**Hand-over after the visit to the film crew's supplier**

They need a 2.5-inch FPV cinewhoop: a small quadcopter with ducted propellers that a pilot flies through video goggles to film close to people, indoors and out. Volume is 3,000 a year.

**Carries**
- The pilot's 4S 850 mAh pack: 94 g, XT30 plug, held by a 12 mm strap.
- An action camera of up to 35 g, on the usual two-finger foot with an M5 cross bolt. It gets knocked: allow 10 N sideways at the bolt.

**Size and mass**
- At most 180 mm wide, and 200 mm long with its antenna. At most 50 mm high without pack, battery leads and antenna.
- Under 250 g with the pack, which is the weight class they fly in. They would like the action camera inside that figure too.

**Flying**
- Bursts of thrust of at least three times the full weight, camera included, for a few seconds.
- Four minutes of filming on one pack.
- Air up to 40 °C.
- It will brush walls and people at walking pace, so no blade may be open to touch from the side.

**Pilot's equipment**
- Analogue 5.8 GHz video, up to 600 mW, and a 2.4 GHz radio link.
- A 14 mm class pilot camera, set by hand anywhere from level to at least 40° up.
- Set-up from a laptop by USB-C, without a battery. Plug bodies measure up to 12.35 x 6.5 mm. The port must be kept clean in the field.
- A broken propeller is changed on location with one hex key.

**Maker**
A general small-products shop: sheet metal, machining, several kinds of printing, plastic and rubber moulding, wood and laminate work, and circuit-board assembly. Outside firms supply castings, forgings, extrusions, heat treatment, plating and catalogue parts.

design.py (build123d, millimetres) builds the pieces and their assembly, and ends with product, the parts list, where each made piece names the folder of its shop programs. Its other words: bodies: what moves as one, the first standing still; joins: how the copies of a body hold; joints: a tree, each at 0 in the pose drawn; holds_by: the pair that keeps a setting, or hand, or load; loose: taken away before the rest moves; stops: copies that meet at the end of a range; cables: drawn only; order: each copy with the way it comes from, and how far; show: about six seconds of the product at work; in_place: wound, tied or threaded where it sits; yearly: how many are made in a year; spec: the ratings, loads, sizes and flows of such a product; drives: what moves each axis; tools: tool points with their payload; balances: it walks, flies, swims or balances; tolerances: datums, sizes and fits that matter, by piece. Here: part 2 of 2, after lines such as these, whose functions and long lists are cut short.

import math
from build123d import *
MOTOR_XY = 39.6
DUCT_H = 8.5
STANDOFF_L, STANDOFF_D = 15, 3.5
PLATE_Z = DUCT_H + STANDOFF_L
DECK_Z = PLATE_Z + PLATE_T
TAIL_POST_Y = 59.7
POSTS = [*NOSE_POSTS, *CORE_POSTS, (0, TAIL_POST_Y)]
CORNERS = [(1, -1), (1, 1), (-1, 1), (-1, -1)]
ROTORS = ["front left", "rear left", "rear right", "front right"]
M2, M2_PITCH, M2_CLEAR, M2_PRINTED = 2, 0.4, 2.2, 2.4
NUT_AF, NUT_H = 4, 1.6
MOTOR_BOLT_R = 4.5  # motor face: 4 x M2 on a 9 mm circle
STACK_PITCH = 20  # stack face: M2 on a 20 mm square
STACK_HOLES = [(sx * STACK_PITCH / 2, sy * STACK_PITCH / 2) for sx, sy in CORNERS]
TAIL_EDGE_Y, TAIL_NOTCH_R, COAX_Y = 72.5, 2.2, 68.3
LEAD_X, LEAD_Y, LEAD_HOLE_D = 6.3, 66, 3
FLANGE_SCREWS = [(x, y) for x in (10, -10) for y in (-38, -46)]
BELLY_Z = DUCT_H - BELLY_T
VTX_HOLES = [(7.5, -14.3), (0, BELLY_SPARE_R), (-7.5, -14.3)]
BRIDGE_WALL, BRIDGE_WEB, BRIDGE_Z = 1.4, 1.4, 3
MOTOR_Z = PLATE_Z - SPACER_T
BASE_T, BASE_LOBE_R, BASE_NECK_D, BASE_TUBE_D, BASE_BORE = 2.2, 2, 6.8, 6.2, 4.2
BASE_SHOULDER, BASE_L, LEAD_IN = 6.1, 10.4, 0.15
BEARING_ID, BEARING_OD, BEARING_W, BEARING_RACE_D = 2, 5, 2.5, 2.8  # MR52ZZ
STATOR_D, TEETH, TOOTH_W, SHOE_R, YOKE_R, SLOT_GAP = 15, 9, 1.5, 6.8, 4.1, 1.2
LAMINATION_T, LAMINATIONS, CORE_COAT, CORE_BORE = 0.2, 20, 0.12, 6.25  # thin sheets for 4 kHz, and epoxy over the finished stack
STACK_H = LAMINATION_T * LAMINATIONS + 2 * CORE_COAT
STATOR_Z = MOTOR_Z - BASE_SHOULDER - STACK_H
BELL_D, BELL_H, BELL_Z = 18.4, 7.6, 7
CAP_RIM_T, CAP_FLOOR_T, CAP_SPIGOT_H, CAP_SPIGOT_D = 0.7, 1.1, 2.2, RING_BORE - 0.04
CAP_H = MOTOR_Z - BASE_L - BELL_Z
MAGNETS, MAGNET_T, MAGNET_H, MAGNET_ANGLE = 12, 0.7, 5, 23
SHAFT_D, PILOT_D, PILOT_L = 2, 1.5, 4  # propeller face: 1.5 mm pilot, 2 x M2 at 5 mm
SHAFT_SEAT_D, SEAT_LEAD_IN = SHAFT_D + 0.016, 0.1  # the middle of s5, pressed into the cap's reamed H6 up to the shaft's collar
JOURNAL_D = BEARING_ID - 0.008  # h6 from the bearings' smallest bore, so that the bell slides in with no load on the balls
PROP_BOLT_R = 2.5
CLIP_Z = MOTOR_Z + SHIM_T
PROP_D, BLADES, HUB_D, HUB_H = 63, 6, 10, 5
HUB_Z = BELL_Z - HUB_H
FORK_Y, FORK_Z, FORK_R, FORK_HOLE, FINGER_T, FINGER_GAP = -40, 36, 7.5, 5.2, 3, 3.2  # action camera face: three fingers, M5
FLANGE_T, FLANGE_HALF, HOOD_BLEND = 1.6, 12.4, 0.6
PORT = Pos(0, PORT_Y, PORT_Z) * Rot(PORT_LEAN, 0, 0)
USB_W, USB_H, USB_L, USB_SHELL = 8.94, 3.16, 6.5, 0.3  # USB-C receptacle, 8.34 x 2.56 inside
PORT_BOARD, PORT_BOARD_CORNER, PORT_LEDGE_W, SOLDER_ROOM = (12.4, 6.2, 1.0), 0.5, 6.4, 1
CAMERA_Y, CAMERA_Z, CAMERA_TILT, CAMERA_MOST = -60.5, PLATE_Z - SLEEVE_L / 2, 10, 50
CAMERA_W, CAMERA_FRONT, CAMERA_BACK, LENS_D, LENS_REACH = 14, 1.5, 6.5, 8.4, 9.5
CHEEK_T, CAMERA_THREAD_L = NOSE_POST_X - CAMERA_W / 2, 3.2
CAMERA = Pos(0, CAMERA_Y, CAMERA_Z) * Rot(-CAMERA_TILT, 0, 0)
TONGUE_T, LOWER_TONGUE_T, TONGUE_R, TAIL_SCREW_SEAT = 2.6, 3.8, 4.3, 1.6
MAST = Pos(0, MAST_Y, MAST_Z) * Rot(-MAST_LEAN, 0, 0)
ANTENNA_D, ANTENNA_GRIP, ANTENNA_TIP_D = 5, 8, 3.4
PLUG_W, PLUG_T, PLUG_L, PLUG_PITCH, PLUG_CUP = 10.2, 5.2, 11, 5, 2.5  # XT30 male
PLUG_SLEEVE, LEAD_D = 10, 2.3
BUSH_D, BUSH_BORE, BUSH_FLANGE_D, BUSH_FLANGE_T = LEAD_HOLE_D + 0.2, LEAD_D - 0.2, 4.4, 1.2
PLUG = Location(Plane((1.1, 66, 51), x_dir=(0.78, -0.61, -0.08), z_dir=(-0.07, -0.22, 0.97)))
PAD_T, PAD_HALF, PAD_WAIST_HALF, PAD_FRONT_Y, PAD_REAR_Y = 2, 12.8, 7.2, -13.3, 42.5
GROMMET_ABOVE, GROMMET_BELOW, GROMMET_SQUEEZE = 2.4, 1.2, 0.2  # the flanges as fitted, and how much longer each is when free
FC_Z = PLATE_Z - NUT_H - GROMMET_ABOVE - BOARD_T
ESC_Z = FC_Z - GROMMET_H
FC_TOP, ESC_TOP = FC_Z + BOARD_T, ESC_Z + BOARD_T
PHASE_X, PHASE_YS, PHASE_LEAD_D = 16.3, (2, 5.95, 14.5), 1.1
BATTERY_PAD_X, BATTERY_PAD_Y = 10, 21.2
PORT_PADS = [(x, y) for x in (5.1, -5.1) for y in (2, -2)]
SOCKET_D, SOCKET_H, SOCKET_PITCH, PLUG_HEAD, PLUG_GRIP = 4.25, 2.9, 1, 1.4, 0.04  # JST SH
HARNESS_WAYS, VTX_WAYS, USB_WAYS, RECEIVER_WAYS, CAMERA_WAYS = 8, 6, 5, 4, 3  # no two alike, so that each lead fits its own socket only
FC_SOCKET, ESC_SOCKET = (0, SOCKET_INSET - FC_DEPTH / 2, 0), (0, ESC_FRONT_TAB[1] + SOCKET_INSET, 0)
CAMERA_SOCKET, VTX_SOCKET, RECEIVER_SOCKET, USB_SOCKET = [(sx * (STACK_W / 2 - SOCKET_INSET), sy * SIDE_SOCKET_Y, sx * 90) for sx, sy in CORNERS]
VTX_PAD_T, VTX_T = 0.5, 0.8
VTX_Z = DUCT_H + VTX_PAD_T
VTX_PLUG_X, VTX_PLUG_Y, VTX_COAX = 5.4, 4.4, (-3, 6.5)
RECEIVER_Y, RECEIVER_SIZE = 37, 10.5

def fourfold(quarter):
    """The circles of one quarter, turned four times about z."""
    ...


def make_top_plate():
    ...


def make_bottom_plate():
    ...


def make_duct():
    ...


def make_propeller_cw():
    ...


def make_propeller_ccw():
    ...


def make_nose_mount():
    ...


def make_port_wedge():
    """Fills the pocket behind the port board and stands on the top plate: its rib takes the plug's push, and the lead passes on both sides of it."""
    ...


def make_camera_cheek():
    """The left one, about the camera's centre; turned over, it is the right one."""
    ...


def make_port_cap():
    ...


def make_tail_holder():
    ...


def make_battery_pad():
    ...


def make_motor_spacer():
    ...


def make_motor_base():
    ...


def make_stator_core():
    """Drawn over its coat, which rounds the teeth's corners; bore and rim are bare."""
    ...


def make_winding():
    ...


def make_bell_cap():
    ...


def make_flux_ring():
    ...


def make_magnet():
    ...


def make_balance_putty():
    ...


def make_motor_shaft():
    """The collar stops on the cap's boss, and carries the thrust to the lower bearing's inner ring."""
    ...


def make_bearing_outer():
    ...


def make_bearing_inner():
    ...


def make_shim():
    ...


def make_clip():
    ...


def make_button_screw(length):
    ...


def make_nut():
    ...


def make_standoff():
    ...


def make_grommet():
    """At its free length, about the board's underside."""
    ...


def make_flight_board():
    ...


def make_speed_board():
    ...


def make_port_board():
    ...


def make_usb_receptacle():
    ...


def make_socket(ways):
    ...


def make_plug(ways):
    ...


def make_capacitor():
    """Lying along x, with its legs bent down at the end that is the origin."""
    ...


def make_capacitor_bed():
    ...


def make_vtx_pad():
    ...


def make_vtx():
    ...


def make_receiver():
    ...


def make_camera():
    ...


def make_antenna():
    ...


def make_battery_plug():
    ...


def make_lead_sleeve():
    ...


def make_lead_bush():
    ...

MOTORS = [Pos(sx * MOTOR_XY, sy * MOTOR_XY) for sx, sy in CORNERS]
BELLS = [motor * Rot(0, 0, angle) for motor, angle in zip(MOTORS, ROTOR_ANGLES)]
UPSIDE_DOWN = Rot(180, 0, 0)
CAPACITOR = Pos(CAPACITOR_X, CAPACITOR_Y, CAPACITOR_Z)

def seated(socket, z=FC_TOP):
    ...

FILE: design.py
HARNESS_SOCKETS = [seated(FC_SOCKET), seated(ESC_SOCKET, ESC_TOP)]

if __name__ == "__main__":
    spacer, base, core, winding = make_motor_spacer(), make_motor_base(), make_stator_core(), make_winding()
    cap, ring, magnet, shaft, putty = make_bell_cap(), make_flux_ring(), make_magnet(), make_motor_shaft(), make_balance_putty()
    outer, inner, shim, clip = make_bearing_outer(), make_bearing_inner(), make_shim(), make_clip()
    cw, ccw, standoff, nut, grommet = make_propeller_cw(), make_propeller_ccw(), make_standoff(), make_nut(), make_grommet()
    screw = {length: make_button_screw(length) for length in (5, 6, 7, 8, 10, 16)}
    harness_socket, harness_plug = make_socket(HARNESS_WAYS), make_plug(HARNESS_WAYS)
    cheek, bush, sleeve = make_camera_cheek(), make_lead_bush(), make_lead_sleeve()
    bearings = (MOTOR_Z - BASE_L, MOTOR_Z - BEARING_W)
    assembly = Compound(children=[
        Pos(0, 0, PLATE_Z) * make_top_plate(),  # Top plate-1
        Pos(0, 0, BELLY_Z) * make_bottom_plate(),  # Bottom plate-1
        Pos() * make_duct(),  # Duct-1
        Pos() * make_nose_mount(),  # Nose mount-1
        Pos() * make_tail_holder(),  # Tail holder-1
        Pos(0, 0, DECK_Z) * make_battery_pad(),  # Battery pad-1
        PORT * make_port_cap(),  # Port cap-1
        *[Pos(x, y, DUCT_H) * standoff for x, y in POSTS],  # Standoff
        *[Pos(x, y, DECK_Z) * screw[6] for x, y in POSTS[:-1]],  # Deck screw
        Pos(0, TAIL_POST_Y, DECK_Z + TAIL_SCREW_SEAT) * screw[8],  # Tail screw-1
        *[Pos(x, y, BRIDGE_Z) * UPSIDE_DOWN * screw[10] for x, y in POSTS],  # Duct screw
        *[Pos(x, y, DECK_Z + FLANGE_T) * screw[6] for x, y in FLANGE_SCREWS],  # Flange screw
        *[Pos(x, y, PLATE_Z - NUT_H) * Rot(0, 0, 30) * nut for x, y in FLANGE_SCREWS],  # Flange nut
        *[motor * Pos(0, 0, MOTOR_Z) * spacer for motor in MOTORS],  # Motor spacer
        *[motor * Rot(0, 0, a) * Pos(MOTOR_BOLT_R, 0, DECK_Z) * screw[8] for motor in MOTORS for a in range(0, 360, 90)],  # Motor screw
        *[motor * Pos(0, 0, MOTOR_Z) * base for motor in MOTORS],  # Motor base
        *[motor * Pos(0, 0, STATOR_Z) * core for motor in MOTORS],  # Stator core
        *[motor * Pos(0, 0, STATOR_Z) * winding for motor in MOTORS],  # Stator winding
        *[motor * Pos(0, 0, z) * outer for motor in MOTORS for z in bearings],  # Bearing outer ring
        *[motor * Pos(0, 0, z) * inner for motor in MOTORS for z in bearings],  # Bearing inner ring
        *[bell * Pos(0, 0, BELL_Z) * cap for bell in BELLS],  # Bell cap
        *[bell * Pos(0, 0, BELL_Z + CAP_RIM_T) * ring for bell in BELLS],  # Flux ring
        *[bell * Rot(0, 0, k * 360 / MAGNETS) * Pos(0, 0, BELL_Z + CAP_SPIGOT_H) * magnet for bell in BELLS for k in range(MAGNETS)],  # Rotor magnet
        *[bell * Pos(0, 0, BELL_Z) * shaft for bell in BELLS],  # Motor shaft
        *[bell * Pos(0, 0, BELL_Z + CAP_FLOOR_T) * putty for bell in BELLS],  # Balance putty
        *[motor * Pos(0, 0, MOTOR_Z) * shim for motor in MOTORS],  # Shim
        *[motor * Pos(0, 0, CLIP_Z) * clip for motor in MOTORS],  # Shaft clip
        *[bell * Pos(0, 0, HUB_Z) * cw for bell in BELLS[0::2]],  # Propeller CW
        *[bell * Pos(0, 0, HUB_Z) * ccw for bell in BELLS[1::2]],  # Propeller CCW
        *[bell * Pos(x, 0, HUB_Z) * UPSIDE_DOWN * screw[7] for bell in BELLS for x in (PROP_BOLT_R, -PROP_BOLT_R)],  # Propeller screw
        *[Pos(x, y, DECK_Z) * screw[16] for x, y in STACK_HOLES],  # Stack screw
        *[Pos(x, y, PLATE_Z - NUT_H) * nut for x, y in STACK_HOLES],  # Stack nut
        *[Pos(x, y, ESC_Z - GROMMET_BELOW - NUT_H) * nut for x, y in STACK_HOLES],  # Grommet nut
        *[Pos(x, y, z) * grommet for z in (FC_Z, ESC_Z) for x, y in STACK_HOLES],  # Grommet
        Pos(0, 0, FC_Z) * make_flight_board(),  # Flight board-1
        Pos(0, 0, ESC_Z) * make_speed_board(),  # Speed board-1
        *[place * harness_socket for place in HARNESS_SOCKETS],  # Harness socket
        *[place * harness_plug for place in HARNESS_SOCKETS],  # Harness plug
        seated(VTX_SOCKET) * make_socket(VTX_WAYS),  # Transmitter socket-1
        seated(VTX_SOCKET) * make_plug(VTX_WAYS),  # Transmitter plug-1
        seated(USB_SOCKET) * make_socket(USB_WAYS),  # Port socket-1
        seated(USB_SOCKET) * make_plug(USB_WAYS),  # Port plug-1
        seated(RECEIVER_SOCKET) * make_socket(RECEIVER_WAYS),  # Unit socket-1
        seated(RECEIVER_SOCKET) * make_plug(RECEIVER_WAYS),  # Unit plug-1
        seated(CAMERA_SOCKET) * make_socket(CAMERA_WAYS),  # Camera socket-1
        seated(CAMERA_SOCKET) * make_plug(CAMERA_WAYS),  # Camera plug-1
        CAPACITOR * make_capacitor(),  # Capacitor-1
        CAPACITOR * make_capacitor_bed(),  # Capacitor bed-1
        PORT * Pos(0, 0, -USB_L - PORT_BOARD[2]) * make_port_board(),  # Port board-1
        PORT * Pos(0, 0, -USB_L) * make_usb_receptacle(),  # USB receptacle-1
        Pos() * make_port_wedge(),  # Port wedge-1
        Pos(0, 0, DUCT_H) * make_vtx_pad(),  # Transmitter pad-1
        Pos(0, 0, VTX_Z) * make_vtx(),  # Video transmitter-1
        *[Pos(x, y, BELLY_Z) * UPSIDE_DOWN * screw[5] for x, y in VTX_HOLES],  # Transmitter screw
        *[Pos(x, y, VTX_Z + VTX_T) * nut for x, y in VTX_HOLES],  # Transmitter nut
        Pos(0, RECEIVER_Y, PLATE_Z) * make_receiver(),  # Receiver-1
        CAMERA * make_camera(),  # Camera-1
        *[Pos(0, CAMERA_Y, CAMERA_Z) * Rot(0, turn, 0) * cheek for turn in (0, 180)],  # Camera cheek
        *[CAMERA * Pos(side * (CAMERA_W / 2 + CHEEK_T), 0, 0) * Rot(0, side * 90, 0) * screw[5] for side in (1, -1)],  # Camera screw
        MAST * make_antenna(),  # Antenna-1
        PLUG * make_battery_plug(),  # Battery plug-1
        *[PLUG * Pos(side * PLUG_PITCH / 2, 0, 0) * sleeve for side in (1, -1)],  # Lead sleeve
        *[Pos(side * LEAD_X, LEAD_Y, PLATE_Z) * bush for side in (1, -1)],  # Lead bush
    ])


def copies(piece, first, count=1):
    return [f"{piece}-{first + k}" for k in range(count)]


def put(names, way, travel):
    return {"put": [names] if isinstance(names, str) else names, "from": list(way), "travel": travel}


def thread(male, start, end):
    return {"male": male, "d": M2, "pitch": M2_PITCH, "from": list(start), "to": list(end)}


def button_screw(length, grade="class 10.9", finish="blackened steel"):
    """The whole craft shakes, and liquid thread lock cracks polycarbonate: every screw carries its own lock."""
    return {"bought": f"button head socket screw M2x{length}, {grade}, with nylon locking patch", "finish": finish, "material": "steel",
            "threads": [thread(True, (0, 0, 0), (0, 0, -length))]}


def point(place, x=0.0, y=0.0, z=0.0):
    return tuple((place * Pos(x, y, z)).position)


def wire(d, colour, points, first_body="frame"):
    """A lead through points, running at each one from its neighbour before to its neighbour after."""
    path = [Vector(p) for p in points]
    ways = [(path[min(k + 1, len(path) - 1)] - path[max(k - 1, 0)]).normalized() for k in range(len(path))]
    return {"d": d, "finish": f"{colour} plastic",
            "through": [[first_body if k == 0 else "frame", [round(v, 2) for v in p], [round(v, 3) for v in way]] for k, (p, way) in enumerate(zip(path, ways))]}


UP, DOWN = (0, 0, 1), (0, 0, -1)
PORT_AXIS, MAST_AXIS, PLUG_AXIS = (tuple(Plane(place).z_dir) for place in (PORT, MAST, PLUG))
PROPELLERS = ["Propeller CW-1", "Propeller CCW-1", "Propeller CW-2", "Propeller CCW-2"]
FC_SOCKETS = ["Harness socket-1", "Camera socket-1", "Transmitter socket-1", "Port socket-1", "Unit socket-1"]


def rotor_copies(k):
    n = k + 1
    return [f"Bell cap-{n}", f"Flux ring-{n}", f"Motor shaft-{n}", f"Shim-{n}", f"Shaft clip-{n}", f"Balance putty-{n}", PROPELLERS[k],
            *copies("Rotor magnet", k * MAGNETS + 1, MAGNETS), *copies("Bearing inner ring", 2 * k + 1, 2), *copies("Propeller screw", 2 * k + 1, 2)]


def motor_joins(k):
    n = k + 1
    return [[f"Stator core-{n}", f"Motor base-{n}", "glue"],
            [f"Stator winding-{n}", f"Stator core-{n}", "tie"],  # wound by machine round the coated teeth
            *[[ring, f"Motor base-{n}", "glue"] for ring in copies("Bearing outer ring", 2 * k + 1, 2)],
            [f"Motor shaft-{n}", f"Bell cap-{n}", "press"], [f"Flux ring-{n}", f"Bell cap-{n}", "glue"], [f"Balance putty-{n}", f"Bell cap-{n}", "glue"],
            *[[magnet, f"Flux ring-{n}", "glue"] for magnet in copies("Rotor magnet", k * MAGNETS + 1, MAGNETS)],
            [f"Shaft clip-{n}", f"Motor shaft-{n}", "snap"]]


def motor_steps(k):
    n = k + 1
    bearing = lambda j: [f"Bearing outer ring-{2 * k + j}", f"Bearing inner ring-{2 * k + j}"]
    return [{"group": f"bell {n}", "steps": [{"put": [f"Bell cap-{n}"]}, put(f"Motor shaft-{n}", UP, 10), put(f"Flux ring-{n}", UP, 16),
                                             put(copies("Rotor magnet", k * MAGNETS + 1, MAGNETS), UP, 15),
                                             # Once its glue has set, the bell is spun on the balancer and trimmed to 0.01 g mm.
                                             {"put": [f"Balance putty-{n}"], "in_place": "poured"}]},
            {"group": f"motor {n}", "steps": [{"put": [f"Motor base-{n}"]}, put(f"Stator core-{n}", DOWN, 6),
                                              {"put": [f"Stator winding-{n}"], "in_place": "wound"}, put(bearing(1), DOWN, 6), put(bearing(2), UP, 5),
                                              put(f"@bell {n}", DOWN, 16), put(f"Shim-{n}", UP, 4), put(f"Shaft clip-{n}", (-1, 0, 0), 10)]},
            put(f"Motor spacer-{n}", DOWN, 10), put(f"@motor {n}", DOWN, 12), put(copies("Motor screw", 4 * k + 1, 4), UP, 12)]


def motor_leads(sx, sy):
    """Three phases from the winding's inner side, along the arm, round the speed board's edge, and flat onto the pads of its open underside."""
    leads = []
    for across, pad_y, colour in zip((1.2, 0, -1.2), PHASE_YS, ("red", "yellow", "black") if sy < 0 else ("yellow", "red", "black")):
        along = lambda r, z: (sx * (MOTOR_XY - (r - across) / math.sqrt(2)), sy * (MOTOR_XY - (r + across) / math.sqrt(2)), z)
        under, low = PLATE_Z - 0.9, ESC_Z - PHASE_LEAD_D / 2
        edge = [(22.4 + 1.2 * across, 13.5, 15.6), (21.2 + across, pad_y + 3.2, low)] if pad_y < STACK_PITCH / 2 else [(20.4, 19, 15.8), (19.2, 16.2, low + 0.3)]
        leads.append(wire(PHASE_LEAD_D, colour, [along(5.4, STATOR_Z + STACK_H + 1), along(8.2, 17.4), along(12, 21), along(16.5, under), along(21.5, under - 1.8),
                                                 *[(sx * x, sy * y, z) for x, y, z in (*edge, (PHASE_X, pad_y, low))]]))
    return leads


def battery_lead(side, colour):
    x, pin, low = side * BATTERY_PAD_X, side * PLUG_PITCH / 2, ESC_Z - LEAD_D / 2
    return wire(LEAD_D, colour, [(x, BATTERY_PAD_Y, low), (x, BATTERY_PAD_Y + 4.5, low), (side * 8.6, 35, 14.4), (side * 8.2, 46, 16.2), (side * 7, 58, 16.4),
                                 *[(side * LEAD_X, LEAD_Y, z) for z in (PLATE_Z - 2.6, PLATE_Z - BUSH_FLANGE_T, DECK_Z, DECK_Z + 1.5)], (side * 5.6 + 0.6, LEAD_Y + 0.6 - 0.6 * side, 33),
                                 *[point(PLUG, pin, 0, -z) for z in (PLUG_SLEEVE + 2, PLUG_SLEEVE, PLUG_CUP)]])


def into_plug(socket, ways, k, straight=1.0):
    """The last stretch of wire k, square into the plug of that socket."""
    return [point(socket, (k - (ways - 1) / 2) * SOCKET_PITCH, -SOCKET_D / 2 - PLUG_HEAD - out, 1.5) for out in (straight, 0)]


def round_flight_board(socket, ways, k, lane):
    """From the spine, round the flight board's corner and into a plug on its side; lane 0 lies innermost."""
    sx, sy, z, gap = math.copysign(1, socket[0]), math.copysign(1, socket[1]), FC_TOP + 1.5, 0.75 * lane
    plug = into_plug(seated(socket), ways, k)
    return [(sx * (11 + 0.4 * gap), sy * (15.6 + gap), z), (sx * (17.5 + 0.7 * gap), sy * (13 + 0.7 * gap), z), (sx * (21.2 + gap), sy * (8.4 + 0.1 * gap), z),
            (sx * (20.9 + 0.8 * gap), plug[0][1] + sy * (0.7 + 0.3 * gap), z), *plug]


def signal_wires():
    """Pin 1 of every unit's plug is its supply and pin 2 its ground; ways past the fourth stay empty."""
    wires = []
    for k, colour in enumerate(("red", "black", "yellow")):
        x, lane = 1.25 * (k - 1), 5.6 + 0.75 * k
        wires.append(wire(0.6, colour, [point(CAMERA, x, CAMERA_BACK + 2.5, -1.5), (x, -47, 13), (x, -42, 11.5), (x + 0.6, -37.5, 14.5),  # a loop, for the tilt
                                        (lane - 1, -29, 20), (lane + 0.8, -21 - 0.3 * k, 21), *round_flight_board(CAMERA_SOCKET, CAMERA_WAYS, k, k)], "camera"))
    for k, colour in enumerate(("red", "black", "yellow", "blue")):
        y, low = VTX_PLUG_Y + (k - 1.5) * SOCKET_PITCH, VTX_Z + VTX_T + 0.9
        plug = into_plug(seated(VTX_SOCKET), VTX_WAYS, k)
        wires.append(wire(0.6, colour, [(VTX_PLUG_X, y, low), (12, y, low), (21.5, y, low), (25.6, y, 13.5), (25.2, y, 18), (21.8, plug[0][1], FC_TOP + 0.9), *plug]))
    for k, (colour, (x, y)) in enumerate(zip(("red", "black", "white", "green"), PORT_PADS)):
        lane, drop, back, z = len(PORT_PADS) - 1 - k, math.copysign(3.6 + 0.25 * y, x), -USB_L - PORT_BOARD[2], 22.2 - 0.7 * k
        behind = [point(PORT, x, y, back), point(PORT, 0.98 * x, y - 1.4, back - 1.3)] if y > 0 else [point(PORT, x, y, back)]
        wires.append(wire(0.6, colour, [*behind, (drop, -52, DECK_Z + 0.2), (drop, -51, PLATE_Z - 0.4), (0.6 * drop - 1.5, -46, z), (-4 - 0.75 * lane, -38, z),
                                        (-5.2 - 0.75 * lane, -29, 21), (-6.4 - 0.75 * lane, -21 - 0.3 * lane, 21), *round_flight_board(USB_SOCKET, USB_WAYS, k, lane)]))
    for k, colour in enumerate(("red", "black", "white", "yellow")):
        y = RECEIVER_Y - 3.5 + 0.9 * k
        wires.append(wire(0.6, colour, [(-RECEIVER_SIZE / 2, y, PLATE_Z - 1.5), (-8.4 - 0.5 * k, y - 2.6 + 0.1 * k, 21.4), (-9.4 - 0.75 * k, 25, 20.4),
                                        *round_flight_board(RECEIVER_SOCKET, RECEIVER_WAYS, k, k)[1:]]))
    for k, colour in enumerate(("red", "black", "black", "yellow", *["white"] * 4)):
        upper, lower = (into_plug(socket, HARNESS_WAYS, k, straight) for socket, straight in zip(HARNESS_SOCKETS, (5.5, 0.6)))
        x, y, z = lower[-1]
        wires.append(wire(0.6, colour, [*upper[::-1], (x, y - 2.6, z + 2.5), *lower]))
    wires.append(wire(1.1, "black", [(VTX_COAX[0] - 0.6, VTX_COAX[1] + 1.1, VTX_Z + 1.8), (-4.6, 13, 10.5), (-4.6, 24, 10.4), (-4, 40, 12.5), (-3.6, 58, 14.5), (-1.4, 65.6, 17), (0, COAX_Y - 0.4, 22),
                                     point(MAST, z=-13), point(MAST, z=-ANTENNA_GRIP)]))
    return wires


CARBON, PRINT, SMOKE, PALE_SMOKE = "#202224 plastic", "#131416 plastic", "clear #5c6062 plastic", "clear #8a8c8c plastic"
BEARING = "ball bearing MR52ZZ 2x5x2.5"


def stock_propeller(sense):
    """The catalogue part that pilots also buy as a spare; its blades are thinner than the shop moulds polycarbonate."""
    return {"bought": f"ducted propeller {PROP_D} mm, {BLADES} blades, {sense}, balanced, T-mount for a {PILOT_D} mm shaft", "finish": PALE_SMOKE, "material": "PC", "grams": 1.5}


def connector(part, ways):
    return {"bought": f"JST SH {ways}-way {part}, keyed, 1 A", "finish": "white plastic", "material": "PA6", "grams": round(0.015 * (ways + 2), 2)}


product = {
    "name": "2.5-inch ducted pusher FPV quadcopter",
    "yearly": 3000,
    "pieces": {
        "Top plate": {"folder": "top_plate", "material": "phenolic laminate", "finish": CARBON},
        "Bottom plate": {"folder": "bottom_plate", "material": "phenolic laminate", "finish": CARBON},
        "Duct": {"folder": "duct", "material": "PC", "finish": SMOKE},
        "Nose mount": {"folder": "nose_mount", "material": "PETG", "finish": PRINT},  # TPU 95A filament
        "Camera cheek": {"folder": "camera_cheek", "material": "TPE", "finish": PRINT},
        "Tail holder": {"folder": "tail_holder", "material": "PETG", "finish": PRINT},  # TPU 95A filament
        "Port wedge": {"folder": "port_wedge", "material": "PETG", "finish": PRINT},
        "Motor spacer": {"folder": "motor_spacer", "material": "ASA", "finish": PRINT},  # solid, and stiff at the motor's 80 C
        "Battery pad": {"folder": "battery_pad", "material": "rubber EPDM", "finish": "#2c2d2f rubber"},
        "Port cap": {"folder": "port_cap", "material": "silicone", "finish": "#2b3036 rubber"},
        "Transmitter pad": {"folder": "transmitter_pad", "material": "PET", "finish": "#d9a441 plastic"},
        "Motor base": {"folder": "motor_base", "material": "aluminium 7075-T6", "finish": "aluminium",
                       "threads": [thread(False, (x, y, 0), (x, y, -BASE_T)) for x, y, _ in fourfold([(MOTOR_BOLT_R, 0, 0)])]},
        "Bell cap": {"folder": "bell_cap", "material": "aluminium 7075-T6", "finish": "aluminium",
                     "threads": [thread(False, (x, 0, 0), (x, 0, CAP_SPIGOT_H)) for x in (PROP_BOLT_R, -PROP_BOLT_R)]},
        "Flux ring": {"folder": "flux_ring", "material": "mild steel S235", "finish": "nickel"},
        "Motor shaft": {"folder": "motor_shaft", "material": "stainless steel 420", "finish": "stainless steel"},
        "Flight board": {"folder": "flight_board", "material": "FR4", "finish": "black plastic"},
        "Speed board": {"folder": "speed_board", "material": "FR4", "finish": "black plastic"},
        "Port board": {"folder": "port_board", "material": "FR4", "finish": "black plastic"},
        "Propeller CW": stock_propeller("clockwise"), "Propeller CCW": stock_propeller("anticlockwise"),
        "Stator core": {"bought": f"stock 1504 stator core, {TEETH} teeth: {LAMINATIONS} interlocked sheets of {LAMINATION_T} mm electrical steel 20JNEH1200, coated as a stack with {CORE_COAT} mm of epoxy",
                        "finish": "#55683c paint", "material": "steel", "grams": 2.5},
        "Stator winding": {"bought": "three-phase winding of enamelled copper wire 0.3 mm for a 1504 brushless motor, 3600 rpm/V, 14.8 V 10 A", "finish": "copper", "material": "copper", "grams": 1.4},
        "Rotor magnet": {"bought": f"neodymium arc magnet N52SH 3.4x{MAGNET_H}x{MAGNET_T}", "finish": "nickel", "material": "neodymium", "grams": 0.085},
        "Balance putty": {"bought": "two-part epoxy resin, filled, for balancing rotors", "finish": "blue plastic", "grams": 0.01},
        "Bearing outer ring": {"bought": BEARING, "finish": "steel", "material": "steel", "grams": 0.14},
        "Bearing inner ring": {"bought": BEARING, "finish": "steel", "material": "steel", "grams": 0.05},
        "Shim": {"bought": "shim washer 2x3x0.2", "finish": "brass", "material": "brass"},
        "Shaft clip": {"bought": "DIN6799 1.5"},

        "Standoff": {"bought": "round black anodised aluminium standoff M2x15, tapped through", "finish": "#18181a paint", "material": "aluminium",
                     "threads": [thread(False, (0, 0, 0), (0, 0, STANDOFF_L))]},
        "Deck screw": button_screw(6), "Tail screw": button_screw(8), "Duct screw": button_screw(10), "Flange screw": button_screw(6),
        "Motor screw": button_screw(8), "Propeller screw": button_screw(7), "Transmitter screw": button_screw(5), "Camera screw": button_screw(5),
        "Stack screw": button_screw(16, "A2-70", "stainless steel"),
        "Flange nut": {"bought": "ISO4032 M2", "finish": "blackened steel"},
        "Stack nut": {"bought": "ISO4032 M2", "finish": "blackened steel"},
        "Grommet nut": {"bought": "nylon nut M2, self-locking by friction", "finish": "black plastic", "material": "PA6", "threads": [thread(False, (0, 0, 0), (0, 0, NUT_H))]},
        "Transmitter nut": {"bought": "ISO4032 M2", "finish": "blackened steel"},
        "Grommet": {"bought": "silicone damping grommet M2 for a 3 mm hole, with one long flange", "finish": "yellow rubber", "material": "silicone"},
        "Harness socket": connector("socket", HARNESS_WAYS), "Harness plug": connector("plug", HARNESS_WAYS),
        "Transmitter socket": connector("socket", VTX_WAYS), "Transmitter plug": connector("plug", VTX_WAYS),
        "Port socket": connector("socket", USB_WAYS), "Port plug": connector("plug", USB_WAYS),
        "Unit socket": connector("socket", RECEIVER_WAYS), "Unit plug": connector("plug", RECEIVER_WAYS),  # the receiver's
        "Camera socket": connector("socket", CAMERA_WAYS), "Camera plug": connector("plug", CAMERA_WAYS),
        "USB receptacle": {"bought": "USB-C receptacle, vertical, with four through-hole shell legs, 5 V 3 A", "finish": "stainless steel", "grams": 0.6},
        "Capacitor": {"bought": "solid polymer electrolytic capacitor 220 uF 35 V, 6.3x12, sleeved", "finish": "black plastic", "grams": 0.7},
        "Capacitor bed": {"bought": "polyurethane staking compound", "finish": "white plastic", "grams": 0.05},
        "Video transmitter": {"bought": "5.8 GHz analogue video transmitter with SmartAudio control and pit mode, 25 to 600 mW out, 5 V 2.5 W", "finish": "#3a3d42 plastic", "grams": 2.8},
        "Receiver": {"bought": "2.4 GHz radio receiver with ceramic antenna, 5 V 0.25 W", "finish": "black plastic", "grams": 0.6},
        "Camera": {"bought": "analogue FPV camera, 14 mm, with brass M2 inserts, 5 V 0.6 W", "finish": "black plastic", "grams": 2.5,
                   "threads": [thread(False, (side * CAMERA_W / 2, 0, 0), (side * (CAMERA_W / 2 - CAMERA_THREAD_L), 0, 0)) for side in (1, -1)]},
        "Antenna": {"bought": "5.8 GHz sleeve dipole antenna with U.FL lead", "finish": "black rubber", "material": "rubber", "grams": 1.5},  # a coaxial line in a rubber sheath
        "Battery plug": {"bought": "XT30 male battery plug, 16.8 V 30 A", "finish": "#f0b414 plastic", "grams": 1.2},
        "Lead sleeve": {"bought": "heat-shrink sleeve 4 mm", "finish": "black rubber", "material": "rubber"},
        "Lead bush": {"bought": "flanged silicone cable bush for a 3 mm hole, bore 2.1", "finish": "black rubber", "material": "silicone"},
    },
    # The press fit alone holds the bell on its shaft; the journal slides through both bearings.
    "tolerances": {"Bell cap": {"features": [{"at": (SHAFT_D / 2, 0, CAP_SPIGOT_H / 2), "size": "H6", "ra": 0.8}]},
                   "Motor shaft": {"features": [{"at": (SHAFT_SEAT_D / 2, 0, CAP_SPIGOT_H / 2), "size": "js5", "ra": 0.4},
                                                {"at": (JOURNAL_D / 2, 0, CAP_H + BASE_L / 2), "size": "h6", "ra": 0.4}]}},
    "bodies": {"frame": ["Top plate-1"], **{f"{name} rotor": rotor_copies(k) for k, name in enumerate(ROTORS)},
               "camera": ["Camera-1", "Camera screw-1", "Camera screw-2"], "cap": ["Port cap-1"]},
    "joins": [*[join for k in range(4) for join in motor_joins(k)],
              ["Battery pad-1", "Top plate-1", "glue"], ["Receiver-1", "Top plate-1", "glue"],  # both on double-sided tape
              ["Capacitor-1", "Speed board-1", "solder"], ["Capacitor-1", "Capacitor bed-1", "glue"], ["Capacitor bed-1", "Speed board-1", "glue"],
              *[[socket, "Flight board-1", "solder"] for socket in FC_SOCKETS], ["Harness socket-2", "Speed board-1", "solder"],
              *[[socket.replace("socket", "plug"), socket, "press"] for socket in (*FC_SOCKETS, "Harness socket-2")],  # held by friction
              ["USB receptacle-1", "Port board-1", "solder"], ["Port board-1", "Nose mount-1", "glue"],
              ["Camera cheek-1", "Standoff-1", "press"], ["Camera cheek-2", "Standoff-2", "press"],
              ["Antenna-1", "Tail holder-1", "press"], ["Lead bush-1", "Top plate-1", "press"], ["Lead bush-2", "Top plate-1", "press"],
              ["Lead sleeve-1", "Battery plug-1", "crimp"], ["Lead sleeve-2", "Battery plug-1", "crimp"]],  # shrunk on by heat
    "joints": [*[{"name": name, "type": "hinge", "on": "frame", "moves": f"{name} rotor", "at": point(motor, z=MOTOR_Z - BASE_L / 2), "axis": UP}
                 for name, motor in zip(ROTORS, MOTORS)],
               {"name": "camera tilt", "type": "hinge", "on": "frame", "moves": "camera", "at": point(CAMERA), "axis": (-1, 0, 0),
                "range": [-CAMERA_TILT, CAMERA_MOST - CAMERA_TILT], "holds_by": ["Camera screw-1", "Camera cheek-1"]},
               {"name": "port cap", "type": "slide", "on": "frame", "moves": "cap", "at": point(PORT), "axis": PORT_AXIS, "range": [0, 8], "loose": True}],
    "stops": [{"joint": "camera tilt", "at": angle, "between": ["Camera-1", stop]}
              for angle, stop in ((-CAMERA_TILT, "Nose mount-1"), (CAMERA_MOST - CAMERA_TILT, "Camera cheek-1"))],
    # Direct drive, 2.65 mN m an ampere: 6 A rated, 10 A peak. A rotor hovers the 238 g craft on 0.6 N and 4.5 mN m at 18,000 rpm, and gives 2.9 N on 21 mN m and 8.5 A at 40,000 rpm.
    "drives": [{"joint": name, "by": [f"Stator winding-{k + 1}", f"Rotor magnet-{k * MAGNETS + 1}"], "rated": 0.016, "peak": 0.026, "speed": 240000}
               for k, name in enumerate(ROTORS)],
    # The pilot brings the battery with its strap, which passes through the top plate's slots, and the action camera with its M5 bolt.
    "tools": [{"on": "Battery pad-1", "at": [0, 12, DECK_Z + PAD_T], "payload_kg": 0.094}, {"on": "Nose mount-1", "at": [0, FORK_Y, FORK_Z], "payload_kg": 0.035}],
    "balances": True,
    # Rails and what hangs on them:
    #   battery, 14.8 V (16.8 full), 5 to 8 A in flight, 30 A at most: XT30 plug (15 A, 30 A in bursts), two 18 AWG leads, the speed board's shunts and its 220 uF capacitor; by the harness to the flight board
    #   no fuse, as on all such craft: the shunts' amplifier gives 50 mV an ampere on the harness's current line, and the flight board reads it and the battery's voltage;
    # it cuts the throttle back to hold 30 A in all, and 15 A after 10 s
    #   four motors, 10 A peak each: a bridge of six 30 V 60 A transistors on the speed board, with copper for 12 A, three 26 AWG leads under each arm; no brakes or encoders;
    #     each channel reports its speed back on its throttle line, and is held to 40,000 rpm, where the propeller takes 8.5 A
    #   5 V, 0.8 A of 1 A, from the flight board's converter: camera (3 wires), video transmitter (4 wires, and its coaxial lead), receiver (4 wires), each on a plug of its own size at the flight board's side
    #     the transmitter's fourth wire sets channel, power and pit mode; it stays at 25 mW (0.6 W taken) until the craft is armed
    #   3.3 V from a regulator on each board: processors, gyro, memory card; USB, 5 V 0.5 A: port board with a TVS array on the data lines, 4 wires and a plug; it feeds processor and receiver, so set-up and binding need no battery
    #   stop: the receiver's arming channel and its failsafe end the four throttle signals; pulling the XT30 plug isolates everything
    "cables": [*[lead for sx, sy in CORNERS for lead in motor_leads(sx, sy)], battery_lead(1, "red"), battery_lead(-1, "black"), *signal_wires()],
    "order": [{"put": ["Top plate-1"]},
              *[step for k in range(4) for step in motor_steps(k)],
              {"group": "port", "steps": [{"put": ["Port board-1"]}, put("USB receptacle-1", PORT_AXIS, 5)]},
              {"group": "nose", "steps": [{"put": ["Nose mount-1"]}, *[put(name, [-v for v in PORT_AXIS], 25) for name in ("@port", "Port wedge-1")]]},
              put("@nose", UP, 15), put(copies("Flange screw", 1, 4), UP, 20), put(copies("Flange nut", 1, 4), DOWN, 10),
              put("Tail holder-1", (0, 1, 0), 22), put(copies("Lead bush", 1, 2), DOWN, 10),
              put(copies("Stack screw", 1, 4), UP, 20), put(copies("Stack nut", 1, 4), DOWN, 16),
              {"group": "flight controller", "steps": [{"put": ["Flight board-1"]}, put(FC_SOCKETS, UP, 5), put(copies("Grommet", 1, 4), UP, 6)]},
              {"group": "speed controller", "steps": [{"put": ["Speed board-1"]}, put("Harness socket-2", UP, 5), put(copies("Grommet", 5, 4), UP, 6),
                                                      {"put": ["Capacitor bed-1"], "in_place": "poured"}, put("Capacitor-1", UP, 12)]},
              put("@flight controller", DOWN, 22), put("@speed controller", DOWN, 22), put(copies("Grommet nut", 1, 4), DOWN, 8), put("Receiver-1", DOWN, 20),
              # The craft lies on its back, with the speed board's underside open: the motors' and the battery's leads are soldered to it there. All other leads are plugged in from the sides.
              {"group": "plug", "steps": [{"put": ["Battery plug-1"]}, put(copies("Lead sleeve", 1, 2), [-v for v in PLUG_AXIS], 8)]}, put("@plug", UP, 10),
              put(copies("Harness plug", 1, 2), (0, -1, 0), 4), put(["Unit plug-1", "Port plug-1"], (-1, 0, 0), 4),
              put(copies("Standoff", 1, 7), DOWN, 22), put(copies("Deck screw", 1, 6), UP, 10), put("Tail screw-1", UP, 10),
              {"group": "camera", "steps": [{"put": ["Camera-1"]}, *[put(f"Camera {name}-{n}", (side, 0, 0), 8) for name in ("cheek", "screw") for n, side in ((1, 1), (2, -1))]]},
              put("@camera", DOWN, 25), put("Camera plug-1", (1, 0, 0), 4), put("Antenna-1", MAST_AXIS, 12),
              {"group": "belly", "steps": [{"put": ["Bottom plate-1"]}, put("Transmitter pad-1", UP, 5), put("Video transmitter-1", UP, 5),
                                           put(copies("Transmitter screw", 1, 3), DOWN, 8), put(copies("Transmitter nut", 1, 3), UP, 6)]},
              put("@belly", DOWN, 15), put("Transmitter plug-1", (1, 0, 0), 4), put("Duct-1", DOWN, 15), put(copies("Duct screw", 1, 7), DOWN, 15),
              put(PROPELLERS, DOWN, 10), put(copies("Propeller screw", 1, 8), DOWN, 12),
              put("Battery pad-1", UP, 20), put("Port cap-1", PORT_AXIS, 8)],
    "show": [{"move": {"camera tilt": 30}, "seconds": 1},
             {"move": {name: (720 if k % 2 else -720) for k, name in enumerate(ROTORS)}, "seconds": 1.5},
             {"move": {name: (3600 if k % 2 else -3600) for k, name in enumerate(ROTORS)}, "seconds": 3, "steady": True},
             {"move": {"camera tilt": 0}, "seconds": 0.5}],
    "spec": {"grams": 144, "size": [160, None, None], "volts": 14.8, "watts": 120,  # watts: the mean of a flight
             "loads": [*[{"on": f"Motor base-{k + 1}", "newtons": 3, "way": UP} for k in range(4)],
                       {"on": "Nose mount-1", "newtons": 10, "way": (1, 0, 0), "at": (0, FORK_Y, FORK_Z)}]},
}
